Hi, I'd like you to design a wearable arm support, an upper body exoskeleton, for people who harvest oil palm. They hold an 8 kg pole overhead for most of an eight-hour shift, and their shoulders give out long before the day does. It needn't carry everything. I want about 4 kg of help under each upper arm at the normal setting. The wearer should be able to turn that up or down by about a fifth in under ten seconds, with the thing on. We expect to make 50 a year.

The arms have to work separately and at their own speed, from 40 to 115 degrees up from hanging and from straight ahead to 90 degrees out, with the help there all the way. Upper arms are about 95 mm across and waists run from 85 to 100 cm. Keep it under 6.5 kg, and no more than 160 mm off the wearer's back, because they walk between fronds. It lives outdoors in rain, heat and sweat, and has to last the whole shift without a visit to the shed. Each arm support must hold a 10 kg proof load.

The buyers are growers' co-ops with a repair bench and hand tools, so they must be able to change whatever wears out. The wearer also has to be able to take the help away himself, with either hand and his arms up, even if everything electrical is dead.

## Design

**What 4 kg under the arm means**

I put a sling round the upper arm, 236 mm out along a lever that pivots beside the shoulder. Four kilograms there asks 39.2 N × 0.236 m = 9.3 N m with the lever level. Half the pole held half a metre out asks about 20 N m by itself, so this is an aid, and the wearer bears the rest.

A motor at each shoulder would have to hold that torque all day and put its weight on the arm. Springs hold it for nothing. I keep them on the back and pull each lever by a 3 mm braided cord. The cord passes over a sheave above the pivot to a lug on top of the lever's tip, whose eye is 22 mm above the lever's middle. With the lever level it makes 7 degrees with the lever, so its arm about the pivot is 284 × sin 7° + 22 × cos 7° = 56 mm.

**One motor, two arms that move separately**

The help must be adjustable in ten seconds, so a motor sets the springs' preload. It cannot also follow the arms. At 10 mm/s, with the cord doubled, it takes in 20 mm/s, which turns a lever at about 23 degrees a second. So each cord runs round its own spring strut, and both struts ride on a carriage that one actuator pushes. The struts follow the arms while the motor stands still. A second actuator would add 780 g and use up the mass limit.

Lifting from 30 to 130 degrees takes in about 50 mm × 1.75 rad = 88 mm of cord, and preload and swing need more. I allow 140 mm. A direct actuator with that stroke would be about 245 mm closed and 385 mm out, longer than the 320 mm cover. With the cord doubled round the strut's sheave, 70 mm of stroke is enough, at twice the force.

Each strut is a damped gas spring, 250 to 325 N, inside a coil of 4.45 N/mm. Gas alone is too flat: moving the actuator from 50 to 70 mm would raise the help by only 8 percent. With the coil, the strut goes from 401 to 512 N, or 27 percent. At the middle setting the cord carries 200 N, which gives 200 × 0.056 = 11.2 N m, or 4.8 kg in the sling before friction.

Right in, a strut gives 650 N. Two make 1300 N, exactly the actuator's rating, so there is no margin there for friction or heat. A stronger actuator or softer struts must be chosen before release.

The struts stand beside the actuator, 35 mm each side of it. Behind the motor, a 22.5 mm coil would take the pack and the straps over it past 160 mm. One strut pushing alone twists the carriage with 650 N × 35 mm = 23 N m, so a 12 mm profile rail guides it. Four M3 screws of class 12.9 hold the carriage to the rail's block by friction: 4 × 2.6 kN × 0.2 × 14.1 mm = 29 N m. Stainless screws can be tightened less than half as hard and would slip.

**Carrying the lever round the shoulder**

Each lever hangs on an upright column that swings on two cross bars, 135 mm apart. A single hinge would have to take the tipping moment in its own short length. With two, the cord's full 325 N, taken as acting sideways at the guide, 115 mm above the upper bar, puts 325 × 250/135 = 600 N on the upper hinge. Its two dry polymer bushes then see 600/(2 × 6 × 8) = 6 MPa. A steel sleeve turns in them and is clamped between the brackets, so nothing turns on a thread. A pin in an arc slot stops the swing at 0 and 90 degrees.

Bars and levers are 25 × 1.5 mm tube in 6061, and the columns are 26.9 × 1.6 mm. The 10 kg proof load bends a lever by 100 N × 216 mm at the root's shoulder, which is 35 MPa. The lever turns on an 8 mm shoulder screw in bronze-backed bushes. A key on its root meets two dogs on the stub at 30 and 130 degrees.

The top guide's sheave takes up to 520 N from both legs of the cord. A printed arm would creep under that, so a 14 mm aluminium spar runs from a plug in the column into the barrel. It sees 28 N m, or 105 MPa. Every running sheave is at least eight cord diameters across at its pitch line and lies in a pocket that a slack cord cannot climb out of. Flared ceramic eyelets line the two places where the cord slides.

**Making fifty**

Fifty a year pays for no moulds. Tubes are sawn and drilled in a jig. Knuckles, stubs, roots and tips are turned and milled. The back plate, brackets and guide strips are laser cut and bent. Odd shapes such as the guides, idler housings, saddles, cover caps and battery tray are sintered in nylon, which allows pockets at compound angles. The cover's middle is ABS sheet bent hot, and the harness is cut and sewn. The bolts through the harness frame and those that hold the hinge brackets on the columns run in metal sleeves, which take their preload.

I buy the actuator, gas springs, rail, bearings, bushes, eyelets, battery and switches.

**Power, leads and letting go**

The pack is 11.1 V and 5.2 Ah. A full stroke takes 7 s at 4 A, about 8 mAh. After 0.4 Ah for the board over eight hours, some 600 strokes remain. The board sits under a hood that is open downward, and the outside leads enter from below through one slit grommet. No power plug closes a circuit on another's header.

A stop button on the right of the chest cuts the supply. A T-handle on the left opens the actuator's brake by cable, with or without power; the struts push the carriage back until both are at full length and the cords go slack. With raised arms that is short of home, and the help returns if the handle is let go before they come down.

**Order of work**

Rail, mount and board go on the back plate first, because the right coil overhangs the board. The struts are built at full length, where the coils are nearly free, and the carriage is bolted up round them. Then come the idlers and cords, the battery case, the cover's top cap, the bars and harness, and the rest of the cover. Columns and levers are built on the bench and hung last. The cords are knotted with the motor at zero and the levers on their lower stops, pointing ahead.

For service, a guide's axle is driven out with a punch through a 3 mm hole, and the cover comes off with a hex key once the tape on its seams is peeled.

**Check against the brief**

The changes asked for below are not yet in the model that follows. All of them must be made before it is released.

- Help of 4 kg: missed low down, where it is too strong. It is about 7.8 kg at 40 degrees, 4.8 kg with the lever level and 4.1 kg at 115 degrees, arms ahead, before friction in the eyelets. The rest is to be tested. The guide's sheave must move back, to shorten the cord's arm when the lever is low; how far has to be worked out.
- Help over the whole range: missed. The levers move from 30 to 130 degrees and 0 to 90 degrees, but swinging right out pays back about 55 mm of cord. At the middle setting the motor has taken in only 100 mm, so an arm that is both high and wide gets a slack cord. The top setting recovers most of this. The cord must run up the swing axis from a sheave on the frame to one on the column, and on behind the column to the guide, so that swinging hardly moves it or pushes the arm; where those sheaves can sit has to be worked out, and the added friction has to be measured.
- Adjustment by a fifth: met by the springs and the drive, 27 percent up and 34 percent down with the lever level and ahead, and 7 s for the full stroke. Not shown at 115 degrees: there a strut can drop only from about 330 to 263 N, a bare 20 percent, before the cord slackens. More preload at the middle setting has to be worked out. The controller's firmware is still to be written.
- Separate arms: met, each on its own strut; their speed is still to be tested.
- Mass: the budget is 5.0 kg, and the pieces add up nearer 5.7 kg. To be weighed against 6.5 kg.
- Depth: met. It is 130 mm from pad to cover, and about 140 mm with the straps that hang over it. With an arm right out, the guide's end stands furthest back, 118 mm behind the bars and so 118 + 30 = 148 mm behind the wearer's back. The arc slots end at 90 degrees for this: at 100 degrees, a lug on the outer side of a level lever's tip would stand about 200 mm behind the wearer's back. The lug is on top of the tip because on the outer side, at 128 + 30 = 158 mm back, it would leave the stop hardly any play.
- Waist and arm: the belt doubles back through its buckle for 750 to 1100 mm, and the sling is 94 mm inside and closes by hook and loop. To be tried on wearers.
- Proof load: 35 MPa in the lever, against a yield of about 240 MPa. The stop's key and dogs have to be worked out; sling and seams to be tested.
- Eight hours: met on paper for the battery, whose 600 strokes allow one every 48 s. Wear of the cords is to be tested.
- Rain: the cover sheds water and drains but is not sealed. To be tested.
- Heat and sweat: not shown. A gas spring pushes about 7 percent harder at 40 °C than at 20 °C, and the painted and zinc-plated steel needs a salt test.
- Hand-tool repair: missed in part. Sheaves, gas springs, eyelets and cords with a ready-spliced eye can be changed at the bench. The eyelets are set in soft silicone, since hard glue could cost a guide barrel with each one, and the barrels are bonded to their spars. Silicone is enough, because the cord's pull presses the eyelets into their seats. The bonded barrels, the glued-on slings and the pressed-in bushes are harder to change. Barrels and slings need a fixing that undoes. A hand puller must come with the bushes; it isn't in the model yet, and has yet to be tried at a co-op's bench.
- Letting go: missed in part. The handle on the chest needs no power, but must be made to latch when pulled, so that the help stays off. Reaching it with either hand and the arms up is to be tried on wearers.

Three weak spots remain. The cord passes beside the swing axis and pushes the arms outward, by up to about 11 N m at the highest setting. The wearer and the pole between his hands must resist that until the cord runs up the swing axis. An empty lever can rise at 0.4 m/s ÷ 0.056 m = 7 rad/s even with the damping, so the release must be pulled before an arm leaves its sling. Harder damping would rob a rising arm of its help, so a hand-set catch on each column must hold the lever at its lower stop, against up to 325 N × 0.039 m = 13 N m, while the sling is opened or closed. Until then, taking an arm out safely with the help on is missed: the catch's shape, and how the wearer sets it with one hand, have to be worked out. Tests must show that the struts keep up with the arms. And the back plate flexes by several millimetres under a hard pull on the belt: its flanges end 80 mm above the belt's bolts, and the tongue below them must be stiffened.

design.py (build123d, millimetres) builds the pieces and their assembly, and ends with product, the parts list, where each made piece names the folder of its shop programs. Its other words: bodies: what moves as one, the first standing still; joins: how the copies of a body hold; joints: a tree, each at 0 in the pose drawn; holds_by: the pair that keeps a setting, or hand, or load; stops: copies that meet at the end of a range; couples: gears, screws, belts and cables; springs: their two ends; cables: drawn only; order: each copy with the way it comes from, and how far; show: about six seconds of the product at work; stands: false if it is held, hung or bolted down; mounted: what a wall, door or bench holds; carries: the load of its use; yearly: how many are made in a year; spec: the ratings, loads, sizes and flows of such a product; drives: what moves each axis; tools: tool points with their payload. Part 1 of 4:

FILE: design.py
"""Cord-driven arm support exoskeleton for oil palm harvesting, worn like a backpack.

Each side has a column that swings on two back bars, and a lever that carries the upper arm in a sling.
Each cord runs two to one round a sheave on its own spring strut: a coil spring over a damped gas spring.
The struts follow the arms, each by itself, and keep the cords taut. One linear actuator preloads both, and so sets the support.
It is an aid: it bears the arm and a share of the pole, and the wearer bears the rest.
"""
import math

from build123d import *


RIGHT, LEFT = 1, -1
SIDES = (RIGHT, LEFT)

# Axes. Swing counts outward from straight ahead, lift upward from hanging.
SWING = {RIGHT: 33, LEFT: 48}
LIFT = {RIGHT: 76, LEFT: 69}
SWING_RANGE = (0, 90)
LIFT_RANGE = (30, 130)
STROKE = 70  # takes in 140 mm of cord: 88 for the lift, the rest for the preload and for what swinging out pays back
LIFT_PER_MM = 2.3  # degrees of a lever for each mm of the actuator under a steady load: the mean over the lift
EXTENDED, SPRING_IN = 50, 25  # the setting as drawn, and how far it has pushed each strut in: about 4 kg in a sling

# Bars and column hinges
BAR_Z, BAR_PITCH = 452.5, 135
BARS = (0, -BAR_PITCH)
TUBE_D = 25
TUBE_WALL, SPIGOT_D, SPIGOT_L = 1.5, 21.75, 24
PIN_D, PIN_IN = 3, 12  # cross pins, from the tube's end
STOP_PIN_D, PRESS = 4, 0.03  # hardened ISO 8734 dowels; seats of stop and cross pins are reamed this much under
PIN_HOLE = PIN_D + 0.1
HINGE_X = 175
KNUCKLE_IN, KNUCKLE_OUT, KNUCKLE_FLAT = 18, 11, 11
BAR_L = 2 * (HINGE_X - KNUCKLE_IN)
BUSH_FLANGE, PLAY = 1, 0.1
HINGE_PIN_D, HINGE_BUSH_D = 6, 8
HINGE_GAP = KNUCKLE_FLAT + BUSH_FLANGE + PLAY
SWING_STOP_R, SWING_SLOT_W, SWING_PIN_L = 8.5, 4.4, 30
BRACKET_T, BRACKET_W, BRACKET_H, BRACKET_NOSE = 3, 18, 35, 13.5
BRACKET_HOLES = (15, 28)
SADDLE_X, SADDLE_W, SADDLE_H, SADDLE_DEPTH = 36, 24, 32, 16
FRAME_SLEEVE_D, FRAME_SLEEVE_BORE, FRAME_SLEEVE_HOLE, FRAME_PINCH = 9, 5.3, 9.3, 0.4

# Columns, stubs and top guides
COLUMN_D, COLUMN_OFFSET, COLUMN_FOOT, PLUG_HEAD = 26.9, 37, -200, 2
COLUMN_WALL, COLUMN_SHANK, HEAD_PLUG_TOP, PLUG_WAIST_D, CORE_BELOW, CORE_ABOVE = 1.6, 23.45, 26, 10, 9, 24
COLUMN_SLEEVE_D, COLUMN_SLEEVE_BORE, COLUMN_SLEEVE_HOLE, SLEEVE_HEAD_D, SLEEVE_HEAD = 7, 4.3, 7.1, 9.5, 1
PIVOT_Z, LEVER_OFFSET = 60, 62
GUIDE_Z, GUIDE_DROOP, GUIDE_L = 134, 14, 70
GUIDE_T, GUIDE_W, GUIDE_LEG, GUIDE_DROP, GUIDE_SEAM = 2.5, 22, 60, 14, 25
COLUMN_TOP, COLLAR_DROP, TIE_W, TIE_T = GUIDE_Z, 9, 2.5, 1
GUIDE_BOLTS, STRIP_SCREW_Z = (26, 63), 79
STRIP_THREAD, GUIDE_NUT_SEAT, GUIDE_WASHER = 14, 10, 0.8
# The spar carries the barrel out of the head plug: both legs of the cord bend it with 28 N m, or 105 MPa
SPAR_D, SPAR_PLAY, SPAR_DROP, SPAR_SPAN, SPAR_HOLE, LEG_HOLE = 14, 0.04, 15.5, (-18, 35), 14.5, 15.5
# The guide's sheave: along the barrel, ahead of its axis and below it. Tilt and toe put it in the plane of the cord to the lug
SHEAVE_AT, SHEAVE_TILT, SHEAVE_TOE, GUIDE_AXLE_L = (48, 8, 5), 1, 3, 24
MOUTH_RISE, MOUTH_BACK = 34, 16  # the eyelet stands a little proud of the barrel
CORD_D = 3
GROOVE_PLAY = 0.5
RING_D, RING_FLANGE, RING_BODY, RING_L, RING_BORE, RING_R, RING_FLARE = 12.5, 2.5, 8, 4.5, 4.2, 6, 62  # flared ceramic eyelet

# Levers
LEVER_L, ROOT_BACK, ROOT_FRONT, LEVER_TUBE_END = 300, 22, 20, 282
PIVOT_D, PIVOT_BUSH_D, SHOULDER_L, SHOULDER_IN = 8, 10, 35, 15  # ISO 7379 shoulder screw
PIVOT_FLANGE, PIVOT_BUSH_L = 15, 9.5  # ISO 3547 flanged bush
ROOT_FLAT, ROOT_FLAT_L, ROOT_SEAT_D = 10.5, 28, PIVOT_FLANGE + 0.6
STUB_START = 8.5
STUB_END = LEVER_OFFSET - ROOT_FLAT - BUSH_FLANGE - PLAY
ROOT_SEAT = SHOULDER_L - SHOULDER_IN - ROOT_FLAT - 2 * (BUSH_FLANGE + PLAY)
DOG_R, DOG_H, KEY_W, KEY_H, KEY_BOSS_R, KEY_CORNER = 8, 5.3, 6, 4.5, 7, 1.6  # the lift stops: two dogs on the stub, a key on the root
LUG_W, LUG_T, LUG_Y, LUG_SCREW, LUG_EYE, LUG_HOLE, TIP_FLAT = 13, 3, 283, 294, 11.5, 5, 10.5

SLEEVE_W, SLEEVE_T, SLING_W, SLING_T, SLING_SEAM = 60, 1, 75, 2, 12
SLEEVE_Y, SLING_Y, ARM_R, ARM_DROP = 243, 236, 47, 88
SLING_LEAN = {RIGHT: 41, LEFT: 63}
TAPE_W, TAPE_T, LOOP_TAPE, HOOK_TAPE = 75, 1, (80, -85), (22, -85)  # the tapes' ends, in degrees outward from under the arm

# Back plate and what it carries: x across, y up from the upper bar, z rearward from the plate's front
PLATE_T, PLATE_HALF, PLATE_TOP, TONGUE_HALF, PLATE_BOTTOM = 3, 108, 10, 96, -391
FLANGE_X, FLANGE_H, FLANGE_SPAN, FLANGE_RELIEF = 116, 25, (-292, -12), 11  # the relief keeps a belt pull of 100 N to 115 MPa where the flanges end
PLATE_WINDOWS = [(-76, -138, 48, 104), (-51, -243, 66, 86), (0, -90, 84, 52), (0, -147, 42, 44), (78, -146, 40, 64), (48, -262, 60, 48), (0, -352, 90, 54)]
GUARD_T, GUARD_HALF, GUARD_SPAN = 0.5, 105, (-296, -59)
ACTUATOR_Y, ACTUATOR_CLOSED, EYE_D, EYE_PIN = -4, 175, 18, 6
MOTOR_Z, MOTOR_D, MOTOR_END, GEARBOX, GEARBOX_W, BARREL_D, BARREL_END = 32, 32, -110, (-12, -38), 36, 28, -153
CLEVIS_W, CLEVIS_BASE, CLEVIS_L, CLEVIS_SLOT, CLEVIS_SLOT_DEPTH, CLEVIS_PIN = 36, 5, 63, 18.4, 19, 6.1
CLEVIS_HOLES = [(x, y) for x in (-12, 12) for y in (-18, -48)]
THIMBLE_D, THIMBLE_R, THIMBLE_W = 14, 5.5, 6
RAIL_TOP, RAIL_L, RAIL_PITCH, BLOCK_Z, BLOCK_PATTERN, BLOCK_DROP = -184, 120, 25, 13, 20, 30  # MGN12 rail and MGN12H block
RAIL_HOLES = [RAIL_TOP - 10 - k * RAIL_PITCH for k in range(5)]
BLOCK_HOLES = [(x * BLOCK_PATTERN / 2, y * BLOCK_PATTERN / 2) for x in (-1, 1) for y in (-1, 1)]
CARRIAGE_T, EYE_WASHER = 2, 3
CARRIAGE_Z, CARRIAGE_GAP = PLATE_T + BLOCK_Z, EYE_D + 2 * EYE_WASHER
CARRIAGE_H = CARRIAGE_GAP + 2 * CARRIAGE_T
ACTUATOR_Z = CARRIAGE_Z + CARRIAGE_H / 2
EYE_Y = ACTUATOR_Y - ACTUATOR_CLOSED - EXTENDED
RELEASE_D, RELEASE_L, RELEASE_PORT = 8, 10, (-93, -50)  # the ferrule of the actuator's quick release, and where its cable leaves the cover
# Struts: gas spring 250 to 325 N, coil 13 to 325 N. Each cord carries half: 130 to 325 N, and 4 kg in a sling lies in between
SPRING_X, SPRING_TOP, SPRING_L, SPRING_TRAVEL, CORD_PULL = 35, 170, 183, 70, 325
SPRING_D, SPRING_BODY, SPRING_ROD_D, SPRING_EYE_D, SPRING_EYE_T, SPRING_STUD = 15, (16, 110), 6, 14, 5, (5, 7)
COIL_D, COIL_WIRE, COIL_TURNS, COIL_PRELOAD, SEAT_TOP = 22.5, 3, 25, 3, 3  # 4.45 N/mm
FORK_NECK, FORK_SPIGOT, FORK_FOOT, FORK_PLAY, FORK_R = 27, 5, 19, 0.3, 14  # the sheave leads the cord past the coil on both sides
FORK_Y = SPRING_TOP - SPRING_L - FORK_NECK
COIL_OUT = SPRING_L + FORK_SPIGOT - SPRING_BODY[0]
COIL_FREE, COIL_FITTED = COIL_OUT + COIL_PRELOAD, COIL_OUT - SPRING_IN
IDLER, IDLER_R, IDLER_W, IDLER_TILT, IDLER_PIN = (62.5, -62), 12, 7, 15, 5
IDLER_D, FORK_D = (2 * r + CORD_D for r in (IDLER_R, FORK_R))
POCKET_PLAY = 0.6  # too close for a slack cord to leave the groove
POCKET_R, POCKET_W, AXLE_SEAT = IDLER_D / 2 + POCKET_PLAY, IDLER_W + POCKET_PLAY, IDLER_PIN + 0.2
IDLER_Z = ACTUATOR_Z - IDLER_R * math.sin(math.radians(IDLER_TILT))
BEARING_D, BEARING_W = 16, 5  # 625-2RS
HOUSING_SCREWS, FAIRLEAD_SCREWS = [(-9, 10), (12, -6)], [(-4, -7.5), (-4, 7.5)]
FAIRLEAD_W, FAIRLEAD_Z, FAIRLEAD_NOSE, FAIRLEAD_DIP = 15, 9, (9, 17.5), 12
BOARD_AT, BOARD_SIZE, BOARD_T, STANDOFF_L = (78, -146), (64, 90), 1.6, 8
BOARD_HOLES = [(x * 28, y * 41) for x in (-1, 1) for y in (-1, 1)]
PLUGS = {"battery": (-15, -36), "stop": (15, -36), "motor": (-17, 36), "position": (-4.5, 36), "lower": (7, 36), "raise": (17.5, 36)}
# No power lead fits another's header: XT30 for the battery, JST VH of three poles for the stop button and of two for the motor
VH_PITCH, VH_HOLE, VH_DEPTH, VH_H = 3.96, 1.7, 8.5, 14
XT_PITCH, XT_HOLE, XT_BODY, XT_KEY = 5, 1.8, (10.2, 5.2, 15), 1.5
POWER_PINS = {"battery": (2, XT_PITCH, XT_HOLE), "stop": (3, VH_PITCH, VH_HOLE), "motor": (2, VH_PITCH, VH_HOLE)}
HOOD_T, HOOD_SIDES, HOOD_SPAN, HOOD_STEP, HOOD_H = 1.2, (-31.5, 33.5), (-50, 47), (-23, 5.2), 35
LEAD_PORT, PORT_HOLE, PORT_BORE, GROMMET_HOLE = (76, -222), 16, 11, 9  # every plug passes the port before its slit grommet goes in

COVER_TOP, COVER_BOTTOM, CAP_H, CAP_R, CAP_LAP, COVER_T, COVER_GAP = 8, -312, 62, 18, 8, 1.5, 0.2
PANEL_FLAT, PANEL_SLOPE, PANEL_R = 66, 22, 4
PANEL_Z = 82
SEAM_TAPE = (126, 14, 0.3)
VENT_H, VENT_TIP, VENT_EDGE = 12, 1.5, 3  # a wedge in each facet, just above the bottom cap
CAP_HALF, CAP_Z = FLANGE_X + 2 * COVER_T + COVER_GAP, PANEL_Z + COVER_T + COVER_GAP
PANEL_TOP, PANEL_BOTTOM = COVER_TOP - CAP_H + CAP_LAP, COVER_BOTTOM + CAP_H - CAP_LAP
CAP_SCREW, PANEL_SCREWS, COVER_SCREW_Z = 36, (-82, -222), 17
COVER_SCREWS = (COVER_TOP - CAP_SCREW, *PANEL_SCREWS, COVER_BOTTOM + CAP_SCREW)

# Battery case
TRAY_Y, TRAY_W, LID_W = -381.5, 196, 154
LID_LINES, LID_LINE = (24, -13), (1.2, 0.5)
TRAY_L, TRAY_H, LID_L, LID_H, CASE_WALL, TRAY_FLOOR, LID_WALL = 138, 24, 102, 32.5, 1.6, 2, 2.5
TRAY_SCREWS = [(x * 87, y) for x in (-1, 1) for y in (0, 58)]
TRAY_RIM = (2, 1.5)
LEDGE_Z, GASKET_W, GASKET_T, GASKET_SQUEEZE = 19, 4, 3, 1
LID_SCREWS, LID_POST_D, LID_PAD, LID_HEAD_HOLE = [(x * 66, y * 40) for x in (-1, 1) for y in (-1, 1)], 8.5, 7, 9
CONNECTOR_AT, CONNECTOR = (66, 8, 12), (5.2, 21, 10.2)  # XT30, parted only to change the pack
# Panel parts, M12 x 1: the socket of the pack's lead in the right wall; power switch and charge socket underneath
FITTING_D, FITTING_L, FITTING_NUT, FITTING_WALL, FITTING_Z, LEAD_SOCKET_Y, SWITCH_X, CHARGE_X = 12, 14, (14, 2.5), 2.5, 9.8, -20, 40, 10
BATTERY, BATTERY_FOAM = (112, 70, 21), (90, 50, 10)  # 3S2P of 18650 cells

# Harness. A strap is a table of steps: straight run, fold angle, inside radius, skew of the fold.
SHEET_T, SHEET_HALF, SHEET_TOP, SHEET_BOTTOM = 3, 92, 33, -442
BELT_W, BELT_T, BELT_Z, BELT_START, EYELET_PITCH = 50, 3, -372, 2, 25
SPACER_X, SPACER_D = 63, 14  # the belt is bolted through these straight to the back plate
SPACERS = [(x * SPACER_X, BELT_Z) for x in (-1, 1)]
PAD, PAD_R, PAD_HEM, PADS, CLOTH_T = (168, 94, 10), 12, 8, (-70, -288), 1
HIP_PAD = (90, 32, 10)  # stands between the belt's bolt heads and keeps them off the wearer
SHEET_WINDOWS = [(0, -192, 140, 76), (0, -416, 110, 26), *((s * 38, y, 62, 68) for s in SIDES for y in PADS)]  # they air the back and the pads
WEB_T, WEB_W, TOP_WEB_W = 1.5, 25, 20
YOKE_W, YOKE_FOOT, YOKE_SLOPE = 200, 17, 35
STRAP_W, STRAP_T, STRAP_ROOT, STRAP_LEAN = 62, 5, (64, -2), 25
SHOULDER_STEPS = [(27, -76, 25, -12), (62, -24, 40, -14), (52, -68, 50, -24), (32, -18, 50, 17), (45, -22, 50, 56), (102, 0, 0, 0)]
LADDER_BARS, LOOP_L, SIDE_TAIL = (5, 19), 25, 55
SIDE_STEPS = [(SIDE_TAIL, 180, 2, 0), (167, -90, 6, 20)]
TOP_HEADING, TOP_START, TOP_RISE, ADJUSTERS = 28, (100, 42), 2, (26, 36)
LEFT_TOP_START, LEFT_TOP_STEPS = (-80, 14), [(32, -130, 10, 39), (34, -83, 5, -50), (18, -51, 5, -50), (55, 0, 0, 0)]
TOP_TAIL_STEPS = [(22, 8, 10, 0), (16, -14, 10, 0), (20, 0, 0, 0)]
# Each half of the belt turns round its buckle's bar, under the lock bar, and lies back on itself: it closes at 750 to 1100 mm
BELT_LAY, BELT_DIP = BELT_T + 0.2, 35
BELT_RAMP = (9 - BELT_LAY - 10 * (1 - math.cos(math.radians(BELT_DIP)))) / math.sin(math.radians(BELT_DIP))
BELT_LOCK = 10 * math.sin(math.radians(BELT_DIP)) + BELT_RAMP * math.cos(math.radians(BELT_DIP))
BELT_STEPS = [(68, 40, 60, 0), (30, 50, 70, 0), (10, 55, 80, 0), (50, 35, 40, 0), (24, -180 - BELT_DIP, 3, 0),
              (BELT_RAMP, BELT_DIP, 4, 0), (24 - BELT_LOCK, -35, 40 + BELT_LAY, 0), (50, -45, 80 + BELT_LAY, 0), (5, 0, 0, 0)]
POD, POD_HEM, POD_AT, BUTTON_D = (34, 20, 17), 5, 26, 10
HEM_T, STITCH_D, STITCH_PITCH = 1.2, 1.5, 5
# The stop button and the release lie on the chest, which either hand reaches with the arms raised
STOP_BOX, STOP_BASE_T, STOP_POST, STOP_SCREWS, STOP_D = (44, 44, 34), 2, 9, [(-16.5, -16.5), (16.5, 16.5)], 16
STOP_AT, RELEASE_AT, RELEASE_PULL, RELEASE_CABLE = (54, -3), 45, 10, 4

# Clearance holes, and the mounting holes of clinch parts, inserts and tapping screws
CLEAR, WASHER_T = {3: 3.4, 4: 4.5, 5: 5.5, 6: 6.6}, 2
CLINCH_HOLE, STANDOFF_HOLE, INSERT_HOLE, TAPPING_HOLE = {4: 5.4, 5: 6.4}, 4.2, {4: 5, 5: 6}, 2.3


def sin(angle):
    return math.sin(math.radians(angle))


def cos(angle):
    return math.cos(math.radians(angle))


def tan(angle):
    return math.tan(math.radians(angle))


def at(origin, z=(0, 0, 1), x=None):
    return Plane(origin, x_dir=x, z_dir=z).location


def point(place, *xyz):
    return (place * Pos(*xyz)).position


def way(place, *xyz):
    return (point(place, *xyz) - place.position).normalized()


def rod(start, along, d, length, mode=Mode.ADD):
    with Locations(at(start, along)):
        Cylinder(d / 2, length, align=(Align.CENTER, Align.CENTER, Align.MIN), mode=mode)


def bore(start, along, d, length):
    rod(start, along, d, length, Mode.SUBTRACT)


def block(x, y, z, mode=Mode.ADD):
    """A box between the limits given for each axis."""
    with Locations((sum(x) / 2, sum(y) / 2, sum(z) / 2)):
        Box(abs(x[1] - x[0]), abs(y[1] - y[0]), abs(z[1] - z[0]), mode=mode)


def outline(corners, plane=Plane.XY):
    """A sketch through corners (x, y) or (x, y, radius)."""
    with BuildSketch(plane) as sketch:
        Polygon(*[c[:2] for c in corners], align=None)
        for c in corners:
            if len(c) > 2:
                fillet(sketch.vertices().sort_by_distance((c[0], c[1], 0))[0], c[2])
    return sketch.sketch


def both_sides(half):
    return half + [(-c[0], *c[1:]) for c in reversed(half)]


def slab(w, h, r, z=0, centre=(0, 0)):
    with BuildSketch(Plane.XY.offset(z)) as sketch:
        with Locations(centre):
            RectangleRounded(w, h, r)
    return sketch.sketch


def turned(profile):
    """A solid of revolution about Z from (radius, z) corners."""
    with BuildPart() as body:
        revolve(outline(profile, Plane.XZ), Axis.Z)
    return body.part


def tube(d, wall, length):
    with BuildPart() as body:
        with BuildSketch():
            Circle(d / 2)
            Circle(d / 2 - wall, mode=Mode.SUBTRACT)
        extrude(amount=length)
    return body.part


def stop_arc(radius, width, first, last):
    """Start and sweep of an arc slot whose ends meet a stop pin at these two angles."""
    slack = math.degrees((width - STOP_PIN_D) / 2 / radius)
    return min(first, last) + slack, abs(last - first) - 2 * slack


def arc_slot(radius, width, start, sweep, z=0):
    with BuildSketch(Plane.XY.offset(z)) as sketch:
        with BuildLine(mode=Mode.PRIVATE) as path:
            CenterArc((0, 0), radius, start, sweep)
        SlotArc(path.wire(), width)
    return sketch.sketch


# Folded strips. A strip starts at the origin on its middle surface, heading along +X; a positive fold turns it toward +Z.
def fold(t, angle, radius, skew):
    mid = math.copysign(radius + t / 2, angle)
    slip = math.radians(angle) * mid * tan(skew)
    return Rot(0, 0, -skew) * Pos(0, slip, mid) * Rot(0, -angle, 0) * Pos(0, 0, -mid) * Rot(0, 0, skew)


def flats(t, steps, start=Location()):
    """Where each straight run of a strip begins."""
    places = [start]
    for run, angle, radius, skew in steps[:-1]:
        places.append(places[-1] * Pos(run, 0, 0) * fold(t, angle, radius, skew))
    return places


def handed(steps, hand):
    return [(run, angle, radius, hand * skew) for run, angle, radius, skew in steps]


def landing(place, t, radius, plane):
    """The step that lays a strip, heading from place, flat on a plane."""
    normal, spot = way(place.inverse(), *plane.z_dir), point(place.inverse(), plane.origin)
    skew = math.degrees(math.atan(-normal.Y / normal.X))
    angle = math.degrees(math.atan2(normal.Y * sin(skew) - normal.X * cos(skew), normal.Z))
    return spot.dot(normal) / normal.X - (radius + t / 2) * tan(abs(angle) / 2) / cos(skew), angle, radius, skew


def band(width, t, steps):
    with BuildPart() as strip:
        before = 0
        for place, (run, angle, radius, skew) in zip(flats(t, steps), steps):
            a, b = width / 2 * tan(before), width / 2 * tan(skew)
            with BuildSketch(Plane(place * Pos(0, 0, -t / 2))):
                Polygon((-a, -width / 2), (run - b, -width / 2), (run + b, width / 2), (a, width / 2), align=None)
            extrude(amount=t)
            end = place * Pos(run, 0, 0)
            if angle and not skew:
                with BuildSketch(Plane(end * Plane.YZ.location)):
                    Rectangle(width, t)
                side = math.copysign(1, angle)
                revolve(axis=Axis(point(end, 0, 0, side * (radius + t / 2)), way(end, 0, -side, 0)), revolution_arc=abs(angle))
            elif angle:
                count = 4 + int(abs(angle) / 12)
                for k in range(count + 1):
                    with BuildSketch(Plane(end * fold(t, angle * k / count, radius, skew) * Rot(0, 0, -skew) * Plane.YZ.location)):
                        Rectangle(width / cos(skew), t)
                loft()
            before = skew
    return strip.part


def through(place, x, y, d, t):
    """A hole through one straight run of a strip."""
    bore(point(place, x, y, -t), way(place, 0, 0, 1), d, 2 * t)


def teardrop(t, offset, neck, radius, depth):
    """Fold and run that take a strip from a seam, offset from the middle, onto a round that lies depth further on."""
    a, b = neck + t / 2, radius + t / 2
    run = math.sqrt(depth**2 + (offset + a) ** 2 - (a + b) ** 2)
    return math.degrees(math.acos((offset + a) / math.hypot(a + b, run)) - math.atan2(run, a + b)), run


# Frames
FRAME = Pos(0, 0, BAR_Z)
PACK = FRAME * Pos(0, -SADDLE_DEPTH, 0) * Rot(90, 0, 0)
SHEET_Y = SADDLE_DEPTH + SHEET_T
SHEET = FRAME * Pos(0, SHEET_Y, 0) * Rot(90, 0, 0)
CARRIAGE = PACK * Pos(0, EYE_Y, ACTUATOR_Z)
MOUNT = PACK * Pos(0, ACTUATOR_Y, ACTUATOR_Z)
BOARD = PACK * Pos(*BOARD_AT, STANDOFF_L)
TRAY = PACK * Pos(0, TRAY_Y, PLATE_T)
CAP_EDGE = PACK * Pos(0, COVER_TOP - CAP_R, CAP_Z - CAP_R) * Rot(YOKE_SLOPE - 90, 0, 0)
FLIP = Rot(180, 0, 0)


def hinge(side):
    """On the swing axis, turned with the column: +Y is the lever's heading."""
    return FRAME * Pos(side * HINGE_X, 0, 0) * Rot(0, 0, -side * SWING[side])


def column(side):
    """On the column's axis: +X is outward."""
    return hinge(side) * Pos(side * COLUMN_OFFSET, 0, 0) * Rot(0, 0, 90 - 90 * side)


def guide(side):
    return column(side) * Pos(COLUMN_D / 2, 0, GUIDE_Z) * Rot(0, GUIDE_DROOP, 0)


def lever(side):
    """On the pivot: +Y along the lever."""
    return hinge(side) * Pos(side * (COLUMN_OFFSET + LEVER_OFFSET), 0, PIVOT_Z) * Rot(LIFT[side] - 90, 0, 0)


def along(side, y):
    """In the lever: +Z toward its tip, +X outward."""
    return lever(side) * at((0, y, 0), (0, 1, 0), (side, 0, 0))


def atop(side, y):
    """In the lever: +Z toward its tip, +X to its top."""
    return lever(side) * at((0, y, 0), (0, 1, 0), (0, 0, 1))


def sling(side, y):
    """On the lever's axis: +X toward the arm, +Z to the sling's outer side."""
    lean = SLING_LEAN[side]
    return lever(side) * at((0, y, 0), (side * cos(lean), 0, -sin(lean)), (-side * sin(lean), 0, -cos(lean)))


def knuckle(side, z):
    return FRAME * at((side * HINGE_X, 0, z), (side, 0, 0), (0, 0, 1))


def bracket(side, z, up):
    return column(side) * Pos(-COLUMN_OFFSET, 0, z + up * HINGE_GAP) * Rot(90 - 90 * up, 0, 0)


def idler(side):
    """Tilted to lead the cord forward to the fairlead."""
    return PACK * Pos(side * IDLER[0], IDLER[1], IDLER_Z) * Rot(0, side * IDLER_TILT, 0)


def fork(side):
    """On the axle of a strut's sheave."""
    return CARRIAGE * Pos(side * SPRING_X, FORK_Y + SPRING_IN, 0)


def strut(side):
    """On a gas spring's eye."""
    return CARRIAGE * Pos(side * SPRING_X, SPRING_TOP, 0)


def cap_corner(side):
    """On the plate, under the middle of the top cap's corner: +X points out of it."""
    return Pos(side * (CAP_HALF - CAP_R), COVER_TOP - CAP_R, PLATE_T) * Rot(0, 0, 90 - 45 * side)


FAIRLEAD_MOUTH = at((FAIRLEAD_NOSE[1] - 1, 0, FAIRLEAD_Z), (cos(FAIRLEAD_DIP), 0, -sin(FAIRLEAD_DIP)))
LEVEL = Rot(0, -GUIDE_DROOP, 0)


def guide_wheel(hand):
    """In the guide, on its sheave: +Z outward along the axle, +X up."""
    x, ahead, below = SHEAVE_AT
    return Pos(x, hand * ahead, -GUIDE_DROP - below) * LEVEL * Rot(0, 0, -hand * SHEAVE_TOE) * Rot(0, -SHEAVE_TILT, 0) * at((0, 0, 0), (1, 0, 0), (0, 0, 1))


def on_sheave(hand, angle):
    """On the sheave's pitch circle, so many degrees ahead of its top: +Y runs along the cord, back toward the pack."""
    return guide_wheel(hand) * Rot(0, 0, -hand * angle) * Pos(IDLER_R, 0, 0) * Rot(90 - 90 * hand, 0, 0)


def sheave(side):
    return guide(side) * guide_wheel(side)


def guide_mouth(hand):
    """On the eyelet's seat, +Z out of it. The cord, lying on the throat's inner side, runs on a tangent into the sheave's groove."""
    return on_sheave(hand, -MOUTH_RISE) * at((0, MOUTH_BACK, hand * (RING_BORE - CORD_D) / 2), (0, 1, 0), (1, 0, 0))


def strap_root(side):
    return FRAME * at((side * STRAP_ROOT[0], SHEET_Y + STRAP_T / 2, STRAP_ROOT[1]), (0, -1, 0), (side * sin(STRAP_LEAN), 0, cos(STRAP_LEAN)))


def shoulder(side):
    return flats(STRAP_T, handed(SHOULDER_STEPS, side), strap_root(side))


def ladder(side):
    return shoulder(side)[-1] * Pos(SHOULDER_STEPS[-1][0], 0, 0)


def side_root(side):
    return ladder(side) * Pos(LADDER_BARS[1] + SIDE_TAIL, 0, SIDE_STEPS[0][2] + WEB_T / 2) * Rot(0, 180, 0)


def pod(side):
    return shoulder(side)[2] * Pos(POD_AT, 0, STRAP_T / 2)


def belt(side):
    return flats(BELT_T, BELT_STEPS, FRAME * at((side * BELT_START, SHEET_Y + BELT_T / 2, BELT_Z), (0, 1, 0), (side, 0, 0)))


def tray_port(x, y):
    """On the outside of the battery case's right or bottom wall; +Z points out of it."""
    out = (1, 0, 0) if x == TRAY_W / 2 else (0, -1, 0)
    return at((x, y, FITTING_Z), out, (0, 0, 1))


TRAY_PORTS = [tray_port(TRAY_W / 2, LEAD_SOCKET_Y), tray_port(CHARGE_X, -TRAY_L / 2), tray_port(SWITCH_X, -TRAY_L / 2)]
STOP = shoulder(RIGHT)[-1] * Pos(*STOP_AT, STRAP_T / 2)
RELEASE = shoulder(LEFT)[-1] * Pos(RELEASE_AT, 0, STRAP_T / 2)
RELEASE_MOUTH = RELEASE * at((POD[0] / 2, 0, POD[2] / 2), (1, 0, 0), (0, 1, 0))
BUCKLE_BAR = point(belt(RIGHT)[4], BELT_STEPS[4][0], 0, -BELT_STEPS[4][2] - BELT_T / 2)
BUCKLE = at((0, BUCKLE_BAR.Y, BUCKLE_BAR.Z), (0, 1, 0), (1, 0, 0))


# Bars and hinges
def make_bar():
    with BuildPart() as bar:
        add(Pos(0, 0, -BAR_L / 2) * tube(TUBE_D, TUBE_WALL, BAR_L))
        for s in SIDES:
            bore((0, -TUBE_D, s * SADDLE_X), (0, 1, 0), FRAME_SLEEVE_HOLE, 2 * TUBE_D)
            bore((-TUBE_D, 0, s * (BAR_L / 2 - PIN_IN)), (1, 0, 0), PIN_HOLE, 2 * TUBE_D)
    return bar.part


def spigot(start, direction):
    """The outside of a spigot that is bonded and pinned into a tube, from its shoulder to its end."""
    end = start + direction * SPIGOT_L
    return [(TUBE_D / 2, start), (SPIGOT_D / 2, start), (SPIGOT_D / 2, end - direction), (SPIGOT_D / 2 - 1, end)]


SPIGOT_BORE, SPIGOT_BORE_L = 17, 22
KNUCKLE_PROFILE = [(TUBE_D / 2 - 0.8, KNUCKLE_OUT), (TUBE_D / 2, KNUCKLE_OUT - 0.8), *spigot(-KNUCKLE_IN, -1)]
KNUCKLE_FLAT_IN = BRACKET_NOSE + 2


def make_bar_knuckle():
    with BuildPart() as part:
        end = KNUCKLE_PROFILE[-1][1]
        add(turned([(0, KNUCKLE_OUT), *KNUCKLE_PROFILE, (0, end)]))
        bore((0, 0, end), (0, 0, 1), SPIGOT_BORE, SPIGOT_BORE_L)
        for s in SIDES:
            block((s * KNUCKLE_FLAT, s * TUBE_D), (-TUBE_D, TUBE_D), (-KNUCKLE_FLAT_IN, TUBE_D), Mode.SUBTRACT)
        for z, d in ((0, HINGE_BUSH_D), (-SWING_STOP_R, STOP_PIN_D - PRESS), (-KNUCKLE_IN - PIN_IN, PIN_D - PRESS)):
            bore((-TUBE_D, 0, z), (1, 0, 0), d, 2 * TUBE_D)
    return part.part


SLEEVE_BORE = 4.2
HINGE_SLEEVE_PROFILE = [(HINGE_PIN_D / 2 - 0.2, HINGE_GAP), (HINGE_PIN_D / 2, HINGE_GAP - 0.2), (HINGE_PIN_D / 2, 0.2 - HINGE_GAP), (HINGE_PIN_D / 2 - 0.2, -HINGE_GAP)]


def make_hinge_sleeve():
    return turned([(SLEEVE_BORE / 2, HINGE_GAP), *HINGE_SLEEVE_PROFILE, (SLEEVE_BORE / 2, -HINGE_GAP)])


BRACKET_REACH = COLUMN_OFFSET - COLUMN_D / 2 - SLEEVE_HEAD
BRACKET_STEPS, BRACKET_CORNER = [(BRACKET_REACH - 2 * BRACKET_T - BRACKET_NOSE, 90, BRACKET_T, 0), (BRACKET_H - 2 * BRACKET_T, 0, 0, 0)], 4


def swing_slot(hand):
    return stop_arc(SWING_STOP_R, SWING_SLOT_W, *(180 + hand * a for a in SWING_RANGE))


def hinge_bracket(hand):
    with BuildPart() as part:
        with BuildSketch():
            Circle(BRACKET_NOSE)
            with Locations((BRACKET_NOSE / 2, 0)):
                Rectangle(BRACKET_NOSE, BRACKET_W)
        extrude(amount=BRACKET_T)
        add(Pos(BRACKET_NOSE, 0, BRACKET_T / 2) * band(BRACKET_W, BRACKET_T, BRACKET_STEPS))
        fillet(part.edges().filter_by(Axis.X).group_by(Axis.Z)[-1], BRACKET_CORNER)
        bore((0, 0, 0), (0, 0, 1), SLEEVE_BORE, BRACKET_T)
        extrude(arc_slot(SWING_STOP_R, SWING_SLOT_W, *swing_slot(hand)), BRACKET_T, mode=Mode.SUBTRACT)
        for z in BRACKET_HOLES:
            bore((BRACKET_REACH, 0, z), (-1, 0, 0), CLEAR[4], BRACKET_T)
    return part.part


def make_right_hinge_bracket():
    return hinge_bracket(RIGHT)


def make_left_hinge_bracket():
    return hinge_bracket(LEFT)


def make_saddle():
    with BuildPart() as part:
        extrude(slab(SADDLE_W, SADDLE_H, 3), SADDLE_DEPTH - 2)
        bore((-SADDLE_W, 0, SADDLE_DEPTH), (1, 0, 0), TUBE_D, 2 * SADDLE_W)
        bore((0, 0, 0), (0, 0, 1), FRAME_SLEEVE_HOLE, SADDLE_DEPTH)
    return part.part


# Columns
COLUMN_BOLTS = [z + up * (HINGE_GAP + h) for z in BARS for up in (1, -1) for h in BRACKET_HOLES]
COLUMN_HOLES = [(PIVOT_Z, CLEAR[6]), *((z, COLUMN_SLEEVE_HOLE) for z in COLUMN_BOLTS)]
SPAR = at((0, 0, -SPAR_DROP), (1, 0, 0), (0, 0, 1))
SPAR_LINE = Pos(COLUMN_D / 2, 0, GUIDE_Z) * Rot(0, GUIDE_DROOP, 0) * SPAR


def make_column():
    with BuildPart() as part:
        add(Pos(0, 0, COLUMN_FOOT + PLUG_HEAD) * tube(COLUMN_D, COLUMN_WALL, COLUMN_TOP - COLUMN_FOOT - 2 * PLUG_HEAD))
        for z, d in COLUMN_HOLES:
            bore((-COLUMN_D, 0, z), (1, 0, 0), d, 2 * COLUMN_D)
        bore((0, 0, STRIP_SCREW_Z), (1, 0, 0), CLEAR[4], COLUMN_D)
        bore(point(SPAR_LINE, 0, 0, -COLUMN_D / 4), way(SPAR_LINE, 0, 0, 1), SPAR_HOLE, COLUMN_D)
    return part.part


COLUMN_SLEEVE_PROFILE = [(COLUMN_SLEEVE_D / 2 - 0.3, COLUMN_D), (COLUMN_SLEEVE_D / 2, COLUMN_D - 0.3), (COLUMN_SLEEVE_D / 2, 0), (SLEEVE_HEAD_D / 2, 0), (SLEEVE_HEAD_D / 2, -SLEEVE_HEAD)]


def make_column_sleeve():
    """Keeps a bracket's bolt from crushing the column; its head locates it and gives the bracket a flat seat."""
    return turned([(COLUMN_SLEEVE_BORE / 2, COLUMN_D), *COLUMN_SLEEVE_PROFILE, (COLUMN_SLEEVE_BORE / 2, -SLEEVE_HEAD)])


def plug_profile(length):
    r, shank = COLUMN_D / 2, COLUMN_SHANK / 2
    return [(shank - 1, -length), (shank, 1 - length), (shank, -PLUG_HEAD), (r, -PLUG_HEAD), (r, -0.8), (r - 0.8, 0)]


CORE_Z = PIVOT_Z - COLUMN_TOP
HEAD_PLUG_L, PLUG_WAIST = CORE_BELOW - CORE_Z, (CORE_Z + CORE_ABOVE, -HEAD_PLUG_TOP)
PLUG_SPAR = Pos(0, 0, -COLUMN_TOP) * SPAR_LINE
PLUG_SCREW = at((COLUMN_SHANK / 2, 0, STRIP_SCREW_Z - COLUMN_TOP), (-1, 0, 0))


def make_head_plug():
    """Closes the column and holds the guide's spar. Its lower end backs the wall under the stub."""
    with BuildPart() as part:
        add(turned([(0, -HEAD_PLUG_L), *plug_profile(HEAD_PLUG_L), (0, 0)]))
        add(Pos(0, 0, PLUG_WAIST[0]) * tube(COLUMN_D, (COLUMN_D - PLUG_WAIST_D) / 2, PLUG_WAIST[1] - PLUG_WAIST[0]), mode=Mode.SUBTRACT)
        bore((-COLUMN_D, 0, CORE_Z), (1, 0, 0), CLEAR[6], 2 * COLUMN_D)
        bore(point(PLUG_SPAR, 0, 0, 10), way(PLUG_SPAR, 0, 0, -1), SPAR_D, 2 * COLUMN_D)
        add(PLUG_SCREW * turned([(0, 0), (2, 0), (2, STRIP_THREAD), (1.65, STRIP_THREAD), (1.65, STRIP_THREAD + 2), (0, STRIP_THREAD + 3)]), mode=Mode.SUBTRACT)
    return part.part


SPAR_R = (SPAR_D - SPAR_PLAY) / 2
SPAR_PROFILE = [(SPAR_R - 0.8, SPAR_SPAN[1]), (SPAR_R, SPAR_SPAN[1] - 0.8), (SPAR_R, SPAR_SPAN[0] + 0.8), (SPAR_R - 0.8, SPAR_SPAN[0])]


def make_guide_spar():
    """Passes through the column's wall into the head plug, and so takes the guide's droop and twist. The barrel is bonded on it, and pinned by the inner bolt."""
    with BuildPart() as part:
        add(turned([(0, SPAR_SPAN[1]), *SPAR_PROFILE, (0, SPAR_SPAN[0])]))
        bore((-SPAR_D, 0, GUIDE_BOLTS[0]), (1, 0, 0), CLEAR[4], 2 * SPAR_D)
    return part.part


def make_foot_plug():
    with BuildPart() as part:
        add(turned([(0, -14), *plug_profile(14), (0, 0)]))
        bore((0, 0, -3), (0, 0, -1), 19, 11)
        bore((0, 0, 0), (0, 0, -1), 4, 3)  # drain
    return part.part


STUB_TOP = STUB_END + DOG_H
STUB_PROFILE = [(TUBE_D / 2 - 0.4, STUB_TOP), (TUBE_D / 2, STUB_TOP - 0.4), (TUBE_D / 2, STUB_START)]


def key_angles(hand):
    """Where the root's key lies across the stub's end, at the two ends of the lift."""
    return sorted(hand * (a - 90) for a in LIFT_RANGE)


def stub(hand):
    """Spaces the lever off the column, along the pivot axis. What the key's sweep leaves of its rim are the two dogs."""
    with BuildPart() as part:
        add(turned([(0, STUB_TOP), *STUB_PROFILE, (0, STUB_START)]))
        bore((0, -TUBE_D, 0), (0, 1, 0), COLUMN_D, 2 * TUBE_D)
        bore((0, 0, 0), (0, 0, 1), 6, STUB_END)  # M6 right through
        bore((0, 0, STUB_END), (0, 0, -1), PIVOT_D + 0.02, SHOULDER_IN)
        with BuildSketch(Plane.XY.offset(STUB_END)):
            Circle(DOG_R)
            for a in key_angles(hand):
                Rectangle(2 * TUBE_D, KEY_W, rotation=a)
            for s in SIDES:
                Polygon((0, 0), *((s * TUBE_D * cos(a), s * TUBE_D * sin(a)) for a in key_angles(hand)), align=None)
        extrude(amount=DOG_H, mode=Mode.SUBTRACT)
    return part.part


def make_right_stub():
    return stub(RIGHT)


def make_left_stub():
    return stub(LEFT)


GUIDE_CORNER = 2 * GUIDE_T * tan(45 + GUIDE_DROOP / 2)
GUIDE_STEPS = [(GUIDE_LEG - GUIDE_CORNER, 90 + GUIDE_DROOP, GUIDE_T, 0), (GUIDE_L - GUIDE_CORNER, 0, 0, 0)]
STRIP_FOOT = GUIDE_Z - GUIDE_LEG
STRIP = at((COLUMN_D / 2 + GUIDE_T / 2, 0, STRIP_FOOT), (1, 0, 0), (0, 0, 1))
LEG_SPAR = GUIDE_LEG - SPAR_DROP / cos(GUIDE_DROOP) - GUIDE_T / 2 * tan(GUIDE_DROOP)
STRIP_NOTCH, NOTCH_X, STRIP_R = (12, 5), 44, 3  # lets the cord rise to a lifted lever


def strip_notch(x, hand):
    return slab(STRIP_NOTCH[0], 2 * STRIP_NOTCH[1], STRIP_R, 0, (x, -hand * GUIDE_W / 2))


def guide_strip(hand):
    """An angle that is screwed to the column above the stub, and ties the barrel's outer end back to it."""
    with BuildPart() as part:
        add(band(GUIDE_W, GUIDE_T, GUIDE_STEPS))
        fillet(part.edges().group_by(Axis.X)[0].filter_by(Axis.Z), STRIP_R)
        leg, slope = flats(GUIDE_T, GUIDE_STEPS)
        through(leg, STRIP_SCREW_Z - STRIP_FOOT, 0, CLEAR[4], GUIDE_T)
        through(leg, LEG_SPAR, 0, LEG_HOLE, GUIDE_T)
        for x in GUIDE_BOLTS:
            through(slope, x - GUIDE_CORNER, 0, CLEAR[4], GUIDE_T)
        extrude(slope * strip_notch(NOTCH_X - GUIDE_CORNER, hand), GUIDE_T, both=True, mode=Mode.SUBTRACT)
    return part.part


def make_right_guide_strip():
    return guide_strip(RIGHT)


def make_left_guide_strip():
    return guide_strip(LEFT)


CHEEK_T, AXLE_BOSS = 2.4, 11
SPAR_NOTCH, POCKET_LIP = 10, 4.5  # the tie's recess opens into the spar's bore, and the sheave's pocket ends in a blunt lip


def ring_seat(mouth, depth):
    """Cuts the seat of a ceramic eyelet: a face for its flange, and a hole that is far wider than the cord."""
    bore(mouth.position, way(mouth, 0, 0, 1), RING_D + 0.4, 2 * RING_D)
    bore(mouth.position, way(mouth, 0, 0, -1), RING_BODY + 0.2, depth)


def top_guide(hand):
    """The barrel: the cord enters by a flared eyelet, passes over the sheave and leaves between its cheeks."""
    wheel, mouth = guide_wheel(hand), guide_mouth(hand)
    axle = way(wheel, 0, 0, 1)
    with BuildPart() as part:
        rod((0, 0, -GUIDE_DROP), (1, 0, 0), TUBE_D, GUIDE_L)
        chamfer(part.edges().sort_by(Axis.X)[-1], 1)
        for s in SIDES:
            bore((0, s * TUBE_D / 2 * cos(GUIDE_SEAM), TUBE_D / 2 * sin(GUIDE_SEAM) - GUIDE_DROP), (1, 0, 0), 1, GUIDE_L)
        rod(point(wheel, 0, 0, -POCKET_W / 2 - CHEEK_T), axle, IDLER_D, POCKET_W + 2 * CHEEK_T)
        rod(point(wheel, 0, 0, -GUIDE_AXLE_L / 2), axle, AXLE_BOSS, GUIDE_AXLE_L + 2)
        split(bisect_by=Plane.XY.offset(-GUIDE_T), keep=Keep.BOTTOM)
        split(bisect_by=Plane.XY.offset(-GUIDE_DROP - TUBE_D / 2 - 1), keep=Keep.TOP)
        rod(mouth.position, way(mouth, 0, 0, -1), RING_D, RING_L)
        with Locations(LEVEL):
            block((-TUBE_D, GUIDE_T + 0.3), (-TUBE_D, TUBE_D), (-2 * TUBE_D, 0), Mode.SUBTRACT)
            block((0, GUIDE_CORNER), (-TUBE_D, TUBE_D), (-COLLAR_DROP - TIE_T, 0), Mode.SUBTRACT)
            block((0, GUIDE_CORNER), (-SPAR_NOTCH / 2, SPAR_NOTCH / 2), (-SPAR_DROP, 0), Mode.SUBTRACT)
        bore((0, 0, -SPAR_DROP), (1, 0, 0), SPAR_D + 0.2, SPAR_SPAN[1] + 0.5)
        for x in GUIDE_BOLTS:
            bore((x, 0, 0), (0, 0, -1), CLEAR[4], 2 * TUBE_D)
            bore((x, 0, -GUIDE_DROP - GUIDE_NUT_SEAT), (0, 0, -1), 11, TUBE_D)
        with BuildSketch(Plane(wheel)):
            Circle(POCKET_R)
            Polygon(*((up, -hand * ahead) for up, ahead in ((-POCKET_R, 0), (0, -POCKET_R / 2), (TUBE_D, -POCKET_R / 2), (TUBE_D, TUBE_D), (-POCKET_R, TUBE_D))[::-hand]), align=None)
            with Locations((-POCKET_LIP, 0)):
                Rectangle(POCKET_R - POCKET_LIP, 2 * TUBE_D, align=(Align.MAX, Align.CENTER))
        extrude(amount=POCKET_W / 2, both=True, mode=Mode.SUBTRACT)
        bore(point(wheel, 0, 0, GUIDE_AXLE_L / 2), -axle, IDLER_PIN, GUIDE_AXLE_L)
        bore(point(wheel, 0, 0, -GUIDE_AXLE_L / 2), -axle, IDLER_PIN + 0.6, GUIDE_AXLE_L)
        bore(wheel.position, axle, 3, GUIDE_AXLE_L)  # for a punch, to drive the axle out when a sheave is changed
        ring_seat(mouth, MOUTH_BACK)
    return part.part


def make_right_guide():
    return top_guide(RIGHT)


def make_left_guide():
    return top_guide(LEFT)


def grooved(d, pitch_r, width):
    """The outside of a cord wheel, with a round groove."""
    r = CORD_D / 2 + GROOVE_PLAY
    with BuildPart() as wheel:
        with BuildSketch(Plane.XZ):
            Rectangle(d / 2, width, align=(Align.MIN, Align.CENTER))
            with Locations((pitch_r + GROOVE_PLAY, 0)):
                Circle(r, mode=Mode.SUBTRACT)
                Rectangle(d, 2 * r, align=(Align.MIN, Align.CENTER), mode=Mode.SUBTRACT)
        revolve(axis=Axis.Z)
    return wheel.part


# Levers
ROOT_PROFILE = [(TUBE_D / 2 - 1, -ROOT_BACK), (TUBE_D / 2, 1 - ROOT_BACK), *spigot(ROOT_FRONT, 1)]
ROOT_END = ROOT_FRONT + SPIGOT_L

def dog_room():
    """What is cut from the root's flat on each side of the key and of the bush's boss; x is along the lever."""
    with BuildSketch() as sketch:
        Rectangle(ROOT_FLAT_L, 2 * TUBE_D)
        Rectangle(ROOT_FLAT_L, KEY_W, mode=Mode.SUBTRACT)
        Circle(KEY_BOSS_R, mode=Mode.SUBTRACT)
        fillet([v for v in sketch.vertices() if abs(v.Y) < KEY_W], KEY_CORNER)
    return sketch.sketch


def make_lever_root():
    with BuildPart() as part:
        add(turned([(0, -ROOT_BACK), *ROOT_PROFILE, (0, ROOT_END)]))
        bore((0, 0, ROOT_END), (0, 0, -1), SPIGOT_BORE, SPIGOT_BORE_L)
        block((-TUBE_D, -ROOT_FLAT), (-TUBE_D, TUBE_D), (-ROOT_FLAT_L / 2, ROOT_FLAT_L / 2), Mode.SUBTRACT)
        extrude(at((-ROOT_FLAT, 0, 0), (-1, 0, 0), (0, 0, 1)) * dog_room(), KEY_H, dir=(1, 0, 0), mode=Mode.SUBTRACT)
        bore((ROOT_SEAT, 0, 0), (1, 0, 0), ROOT_SEAT_D, TUBE_D)
        for z, d in ((0, PIVOT_BUSH_D), (ROOT_FRONT + PIN_IN, PIN_D - PRESS)):
            bore((-TUBE_D, 0, z), (1, 0, 0), d, 2 * TUBE_D)
    return part.part


LEVER_TUBE_L = LEVER_TUBE_END - ROOT_FRONT
LEVER_TUBE_HOLES = (PIN_IN, LEVER_TUBE_L - PIN_IN)


def make_lever_tube():
    with BuildPart() as part:
        add(tube(TUBE_D, TUBE_WALL, LEVER_TUBE_L))
        for z in LEVER_TUBE_HOLES:
            bore((-TUBE_D, 0, z), (1, 0, 0), PIN_HOLE, 2 * TUBE_D)
    return part.part


TIP_NOSE, TIP_THREAD = LEVER_L - LEVER_TUBE_END, 13
TIP_PROFILE = [(TUBE_D / 2 - 1, TIP_NOSE), (TUBE_D / 2, TIP_NOSE - 1), *spigot(0, -1)]
TIP_BORE_L = SPIGOT_L + 5


def make_lever_tip():
    """Closes the lever, and has a flat on its top for the cord's lug, which would stand too far back on the outer side."""
    with BuildPart() as part:
        add(turned([(0, TIP_NOSE), *TIP_PROFILE, (0, -SPIGOT_L)]))
        bore((0, 0, -SPIGOT_L), (0, 0, 1), SPIGOT_BORE, TIP_BORE_L)
        block((TIP_FLAT, TUBE_D), (-TUBE_D, TUBE_D), (0, TIP_NOSE), Mode.SUBTRACT)
        bore((0, -TUBE_D, -PIN_IN), (0, 1, 0), PIN_D - PRESS, 2 * TUBE_D)
        with Locations(at((TIP_FLAT, 0, LUG_SCREW - LEVER_TUBE_END), (-1, 0, 0))):
            add(turned([(0, 0), (2.5, 0), (2.5, TIP_THREAD), (2.1, TIP_THREAD), (2.1, TIP_THREAD + 3), (0, TIP_THREAD + 4.3)]), mode=Mode.SUBTRACT)
    return part.part


LUG_STEPS = [(LEVER_L - LUG_Y - 2 * LUG_T, 90, LUG_T, 0), (LUG_EYE + LUG_W / 2 - 2 * LUG_T, 0, 0, 0)]
LUG_CORNERS, LUG_SINK = (3, 6), 7


def make_cord_lug():
    """An angle screwed on the lever's tip; the cord is knotted in its eye, which is countersunk on both faces."""
    back = LEVER_L - LUG_Y
    with BuildPart() as part:
        add(Pos(0, 0, LUG_T / 2) * band(LUG_W, LUG_T, LUG_STEPS))
        fillet(part.edges().filter_by(Axis.Z).group_by(Axis.X)[0], LUG_CORNERS[0])
        fillet(part.edges().filter_by(Axis.X).group_by(Axis.Z)[-1], LUG_CORNERS[1])
        bore((LEVER_L - LUG_SCREW, 0, 0), (0, 0, 1), CLEAR[5], LUG_T)
        with Locations(at((back, 0, LUG_EYE), (1, 0, 0)), at((back - LUG_T, 0, LUG_EYE), (-1, 0, 0))):
            CounterSinkHole(LUG_HOLE / 2, LUG_SINK / 2, LUG_T, counter_sink_angle=90)
    return part.part


# Slings: a sleeve on the lever, and two straps sewn to its hem that close under the arm by hook and loop
SLING_NECK = 16
SLING_HEM = SLING_NECK + SLING_SEAM


def sleeve_steps():
    angle, run = teardrop(SLEEVE_T, SLEEVE_T / 2, 2, TUBE_D / 2, SLING_NECK)
    return [(SLING_SEAM, angle, 2, 0), (run, -180 - 2 * angle, TUBE_D / 2, 0), (run, angle, 2, 0), (SLING_SEAM, 0, 0, 0)]


def sling_steps(radius, past, tail):
    angle, run = teardrop(SLING_T, SLEEVE_T + SLING_T / 2, 4, radius, ARM_DROP - SLING_HEM)
    return [(SLING_SEAM, angle, 4, 0), (run, -90 - angle - past, radius, 0), *tail]


SLING_STRAP_STEPS = sling_steps(ARM_R, 87, [(3, 0, 0, 0)])
SLING_FLAP_STEPS = sling_steps(ARM_R + SLING_T + 2 * TAPE_T, 25, [(4, 25, 8, 0), (14, 0, 0, 0)])


def make_sling_sleeve():
    return band(SLEEVE_W, SLEEVE_T, sleeve_steps())


def make_sling_strap():
    return band(SLING_W, SLING_T, SLING_STRAP_STEPS)


def make_sling_flap():
    return band(SLING_W, SLING_T, SLING_FLAP_STEPS)


# Back plate and drive
PLATE_HALF_OUTLINE = [(PLATE_HALF, PLATE_TOP, 12), (PLATE_HALF, FLANGE_SPAN[0]), (TONGUE_HALF, FLANGE_SPAN[0], FLANGE_RELIEF), (TONGUE_HALF, PLATE_BOTTOM, 6)]
SADDLES = [(s * SADDLE_X, y) for y in BARS for s in SIDES]
FLANGE_STEPS = [(FLANGE_X - 2 * PLATE_T - PLATE_HALF, 90, PLATE_T, 0), (FLANGE_H - 2 * PLATE_T, 0, 0, 0)]
HOUSING_HOLES = [(s * (IDLER[0] + x), IDLER[1] + y) for s in SIDES for x, y in HOUSING_SCREWS]
FAIRLEAD_HOLES = [tuple(point(cap_corner(s), x, y, 0))[:2] for s in SIDES for x, y in FAIRLEAD_SCREWS]
PLATE_HOLES = [
    *((x, y, CLINCH_HOLE[5]) for x, y in SADDLES + SPACERS),
    *((x, ACTUATOR_Y + y, CLEAR[4]) for x, y in CLEVIS_HOLES),
    *((0, y, CLEAR[3]) for y in RAIL_HOLES),
    *((x, y, CLEAR[4]) for x, y in HOUSING_HOLES + FAIRLEAD_HOLES),
    *((BOARD_AT[0] + x, BOARD_AT[1] + y, STANDOFF_HOLE) for x, y in BOARD_HOLES),
    *((x, TRAY_Y + y, CLEAR[4]) for x, y in TRAY_SCREWS),
    *((x, TRAY_Y + y, LID_HEAD_HOLE) for x, y in LID_SCREWS if y > 0),
    (*LEAD_PORT, PORT_HOLE), (*RELEASE_PORT, GROMMET_HOLE),
]
WINDOW_R = 10
EDGE_BREAK = 0.3  # on both faces of the back plate's outline and windows


def make_back_plate():
    with BuildPart() as part:
        extrude(outline(both_sides(PLATE_HALF_OUTLINE)), PLATE_T, dir=(0, 0, 1))
        flange = band(FLANGE_SPAN[1] - FLANGE_SPAN[0], PLATE_T, FLANGE_STEPS)
        for s in SIDES:
            add(at((s * PLATE_HALF, sum(FLANGE_SPAN) / 2, PLATE_T / 2), x=(s, 0, 0)) * flange)
        with BuildSketch():
            for x, y, d in PLATE_HOLES:
                with Locations((x, y)):
                    Circle(d / 2)
            for x, y, w, h in PLATE_WINDOWS:
                with Locations((x, y)):
                    RectangleRounded(w, h, WINDOW_R)
        extrude(amount=PLATE_T, mode=Mode.SUBTRACT)
        for y in COVER_SCREWS:
            bore((-FLANGE_X, y, COVER_SCREW_Z), (1, 0, 0), CLINCH_HOLE[4], 2 * FLANGE_X)
    return part.part


def make_window_guard():
    """Shuts the plate's windows against fingers, cloth and sweat."""
    with BuildPart() as part:
        with BuildSketch():
            add(slab(2 * GUARD_HALF, GUARD_SPAN[1] - GUARD_SPAN[0], 4, 0, (0, sum(GUARD_SPAN) / 2)))
            add(slab(10, RAIL_L, 4, 0, (0, RAIL_TOP + 5 - RAIL_L / 2)), mode=Mode.SUBTRACT)
            with Locations(*SADDLES[2:]):
                RectangleRounded(SADDLE_W + 2, SADDLE_H + 2, 3, mode=Mode.SUBTRACT)
            with Locations(LEAD_PORT):
                Circle(PORT_HOLE / 2 + 3, mode=Mode.SUBTRACT)
            with Locations(*HOUSING_HOLES[1::2]):
                Circle(5, mode=Mode.SUBTRACT)
        extrude(amount=GUARD_T)
    return part.part


CLEVIS_OUTLINE = both_sides([(CLEVIS_W / 2, EYE_D / 2, 2), (CLEVIS_W / 2, EYE_D / 2 - CLEVIS_L, 4)])
MOUNT_PIN_Z = ACTUATOR_Z - PLATE_T


def make_actuator_mount():
    """A foot and two ears. Its pin carries the actuator's eye, and the dead end of a cord on each side."""
    top = MOUNT_PIN_Z + EYE_D / 2
    with BuildPart() as part:
        extrude(outline(CLEVIS_OUTLINE), top, dir=(0, 0, 1))
        block((-CLEVIS_W, CLEVIS_W), (-EYE_D / 2, -CLEVIS_L), (CLEVIS_BASE, top), Mode.SUBTRACT)
        block((-CLEVIS_SLOT / 2, CLEVIS_SLOT / 2), (-EYE_D, EYE_D), (top - CLEVIS_SLOT_DEPTH, top), Mode.SUBTRACT)
        bore((-CLEVIS_W, 0, MOUNT_PIN_Z), (1, 0, 0), CLEVIS_PIN, 2 * CLEVIS_W)
        for x, y in CLEVIS_HOLES:
            bore((x, y, 0), (0, 0, 1), CLEAR[4], CLEVIS_BASE)
    return part.part


THIMBLE_BORE = EYE_PIN + 0.2


def make_thimble():
    """Lies in the spliced eye at a cord's dead end."""
    with BuildPart() as part:
        add(grooved(THIMBLE_D, THIMBLE_R, THIMBLE_W))
        bore((0, 0, -THIMBLE_W), (0, 0, 1), THIMBLE_BORE, 2 * THIMBLE_W)
    return part.part


# The carriage: two plates round the rod's eye, with an arm beside the actuator for each gas spring and a slot for its sheave's pin
ARM_IN, ARM_OUT, ARM_END, CROSS = SPRING_X - 6, SPRING_X + 6, FORK_Y - 7, (-14, 12)
CARRIAGE_ARM = [(17, CROSS[1], 5), (ARM_IN, 70), (ARM_IN, SPRING_TOP + 8, 5), (ARM_OUT, SPRING_TOP + 8, 5), (ARM_OUT, ARM_END, 5), (ARM_IN, ARM_END, 5), (ARM_IN, CROSS[0], 5)]
CARRIAGE_TONGUE = [(16, CROSS[0], 5), (16, -BLOCK_DROP - 16, 4)]
CARRIAGE_BOLTS = [(0, 0), *((s * SPRING_X, SPRING_TOP) for s in SIDES)]
CARRIAGE_HOLES = [(x, y, EYE_PIN + 0.2) for x, y in CARRIAGE_BOLTS]
TONGUE_HOLES = [(x, y - BLOCK_DROP, CLEAR[3]) for x, y in BLOCK_HOLES]


def carriage_shape(half):
    with BuildSketch() as sketch:
        add(outline(both_sides(half)[::-1]))
        with Locations(*[(s * SPRING_X, FORK_Y + SPRING_TRAVEL / 2) for s in SIDES]):
            SlotCenterToCenter(SPRING_TRAVEL + 1, IDLER_PIN + 0.5, rotation=90, mode=Mode.SUBTRACT)
    return sketch.sketch


def carriage_plate(half, holes):
    with BuildPart() as part:
        extrude(carriage_shape(half), CARRIAGE_T, dir=(0, 0, 1))
        for x, y, d in holes:
            bore((x, y, 0), (0, 0, 1), d, CARRIAGE_T)
    return part.part


def make_front_carriage_plate():
    return carriage_plate(CARRIAGE_ARM + CARRIAGE_TONGUE, CARRIAGE_HOLES + TONGUE_HOLES)


def make_rear_carriage_plate():
    return carriage_plate(CARRIAGE_ARM, CARRIAGE_HOLES)
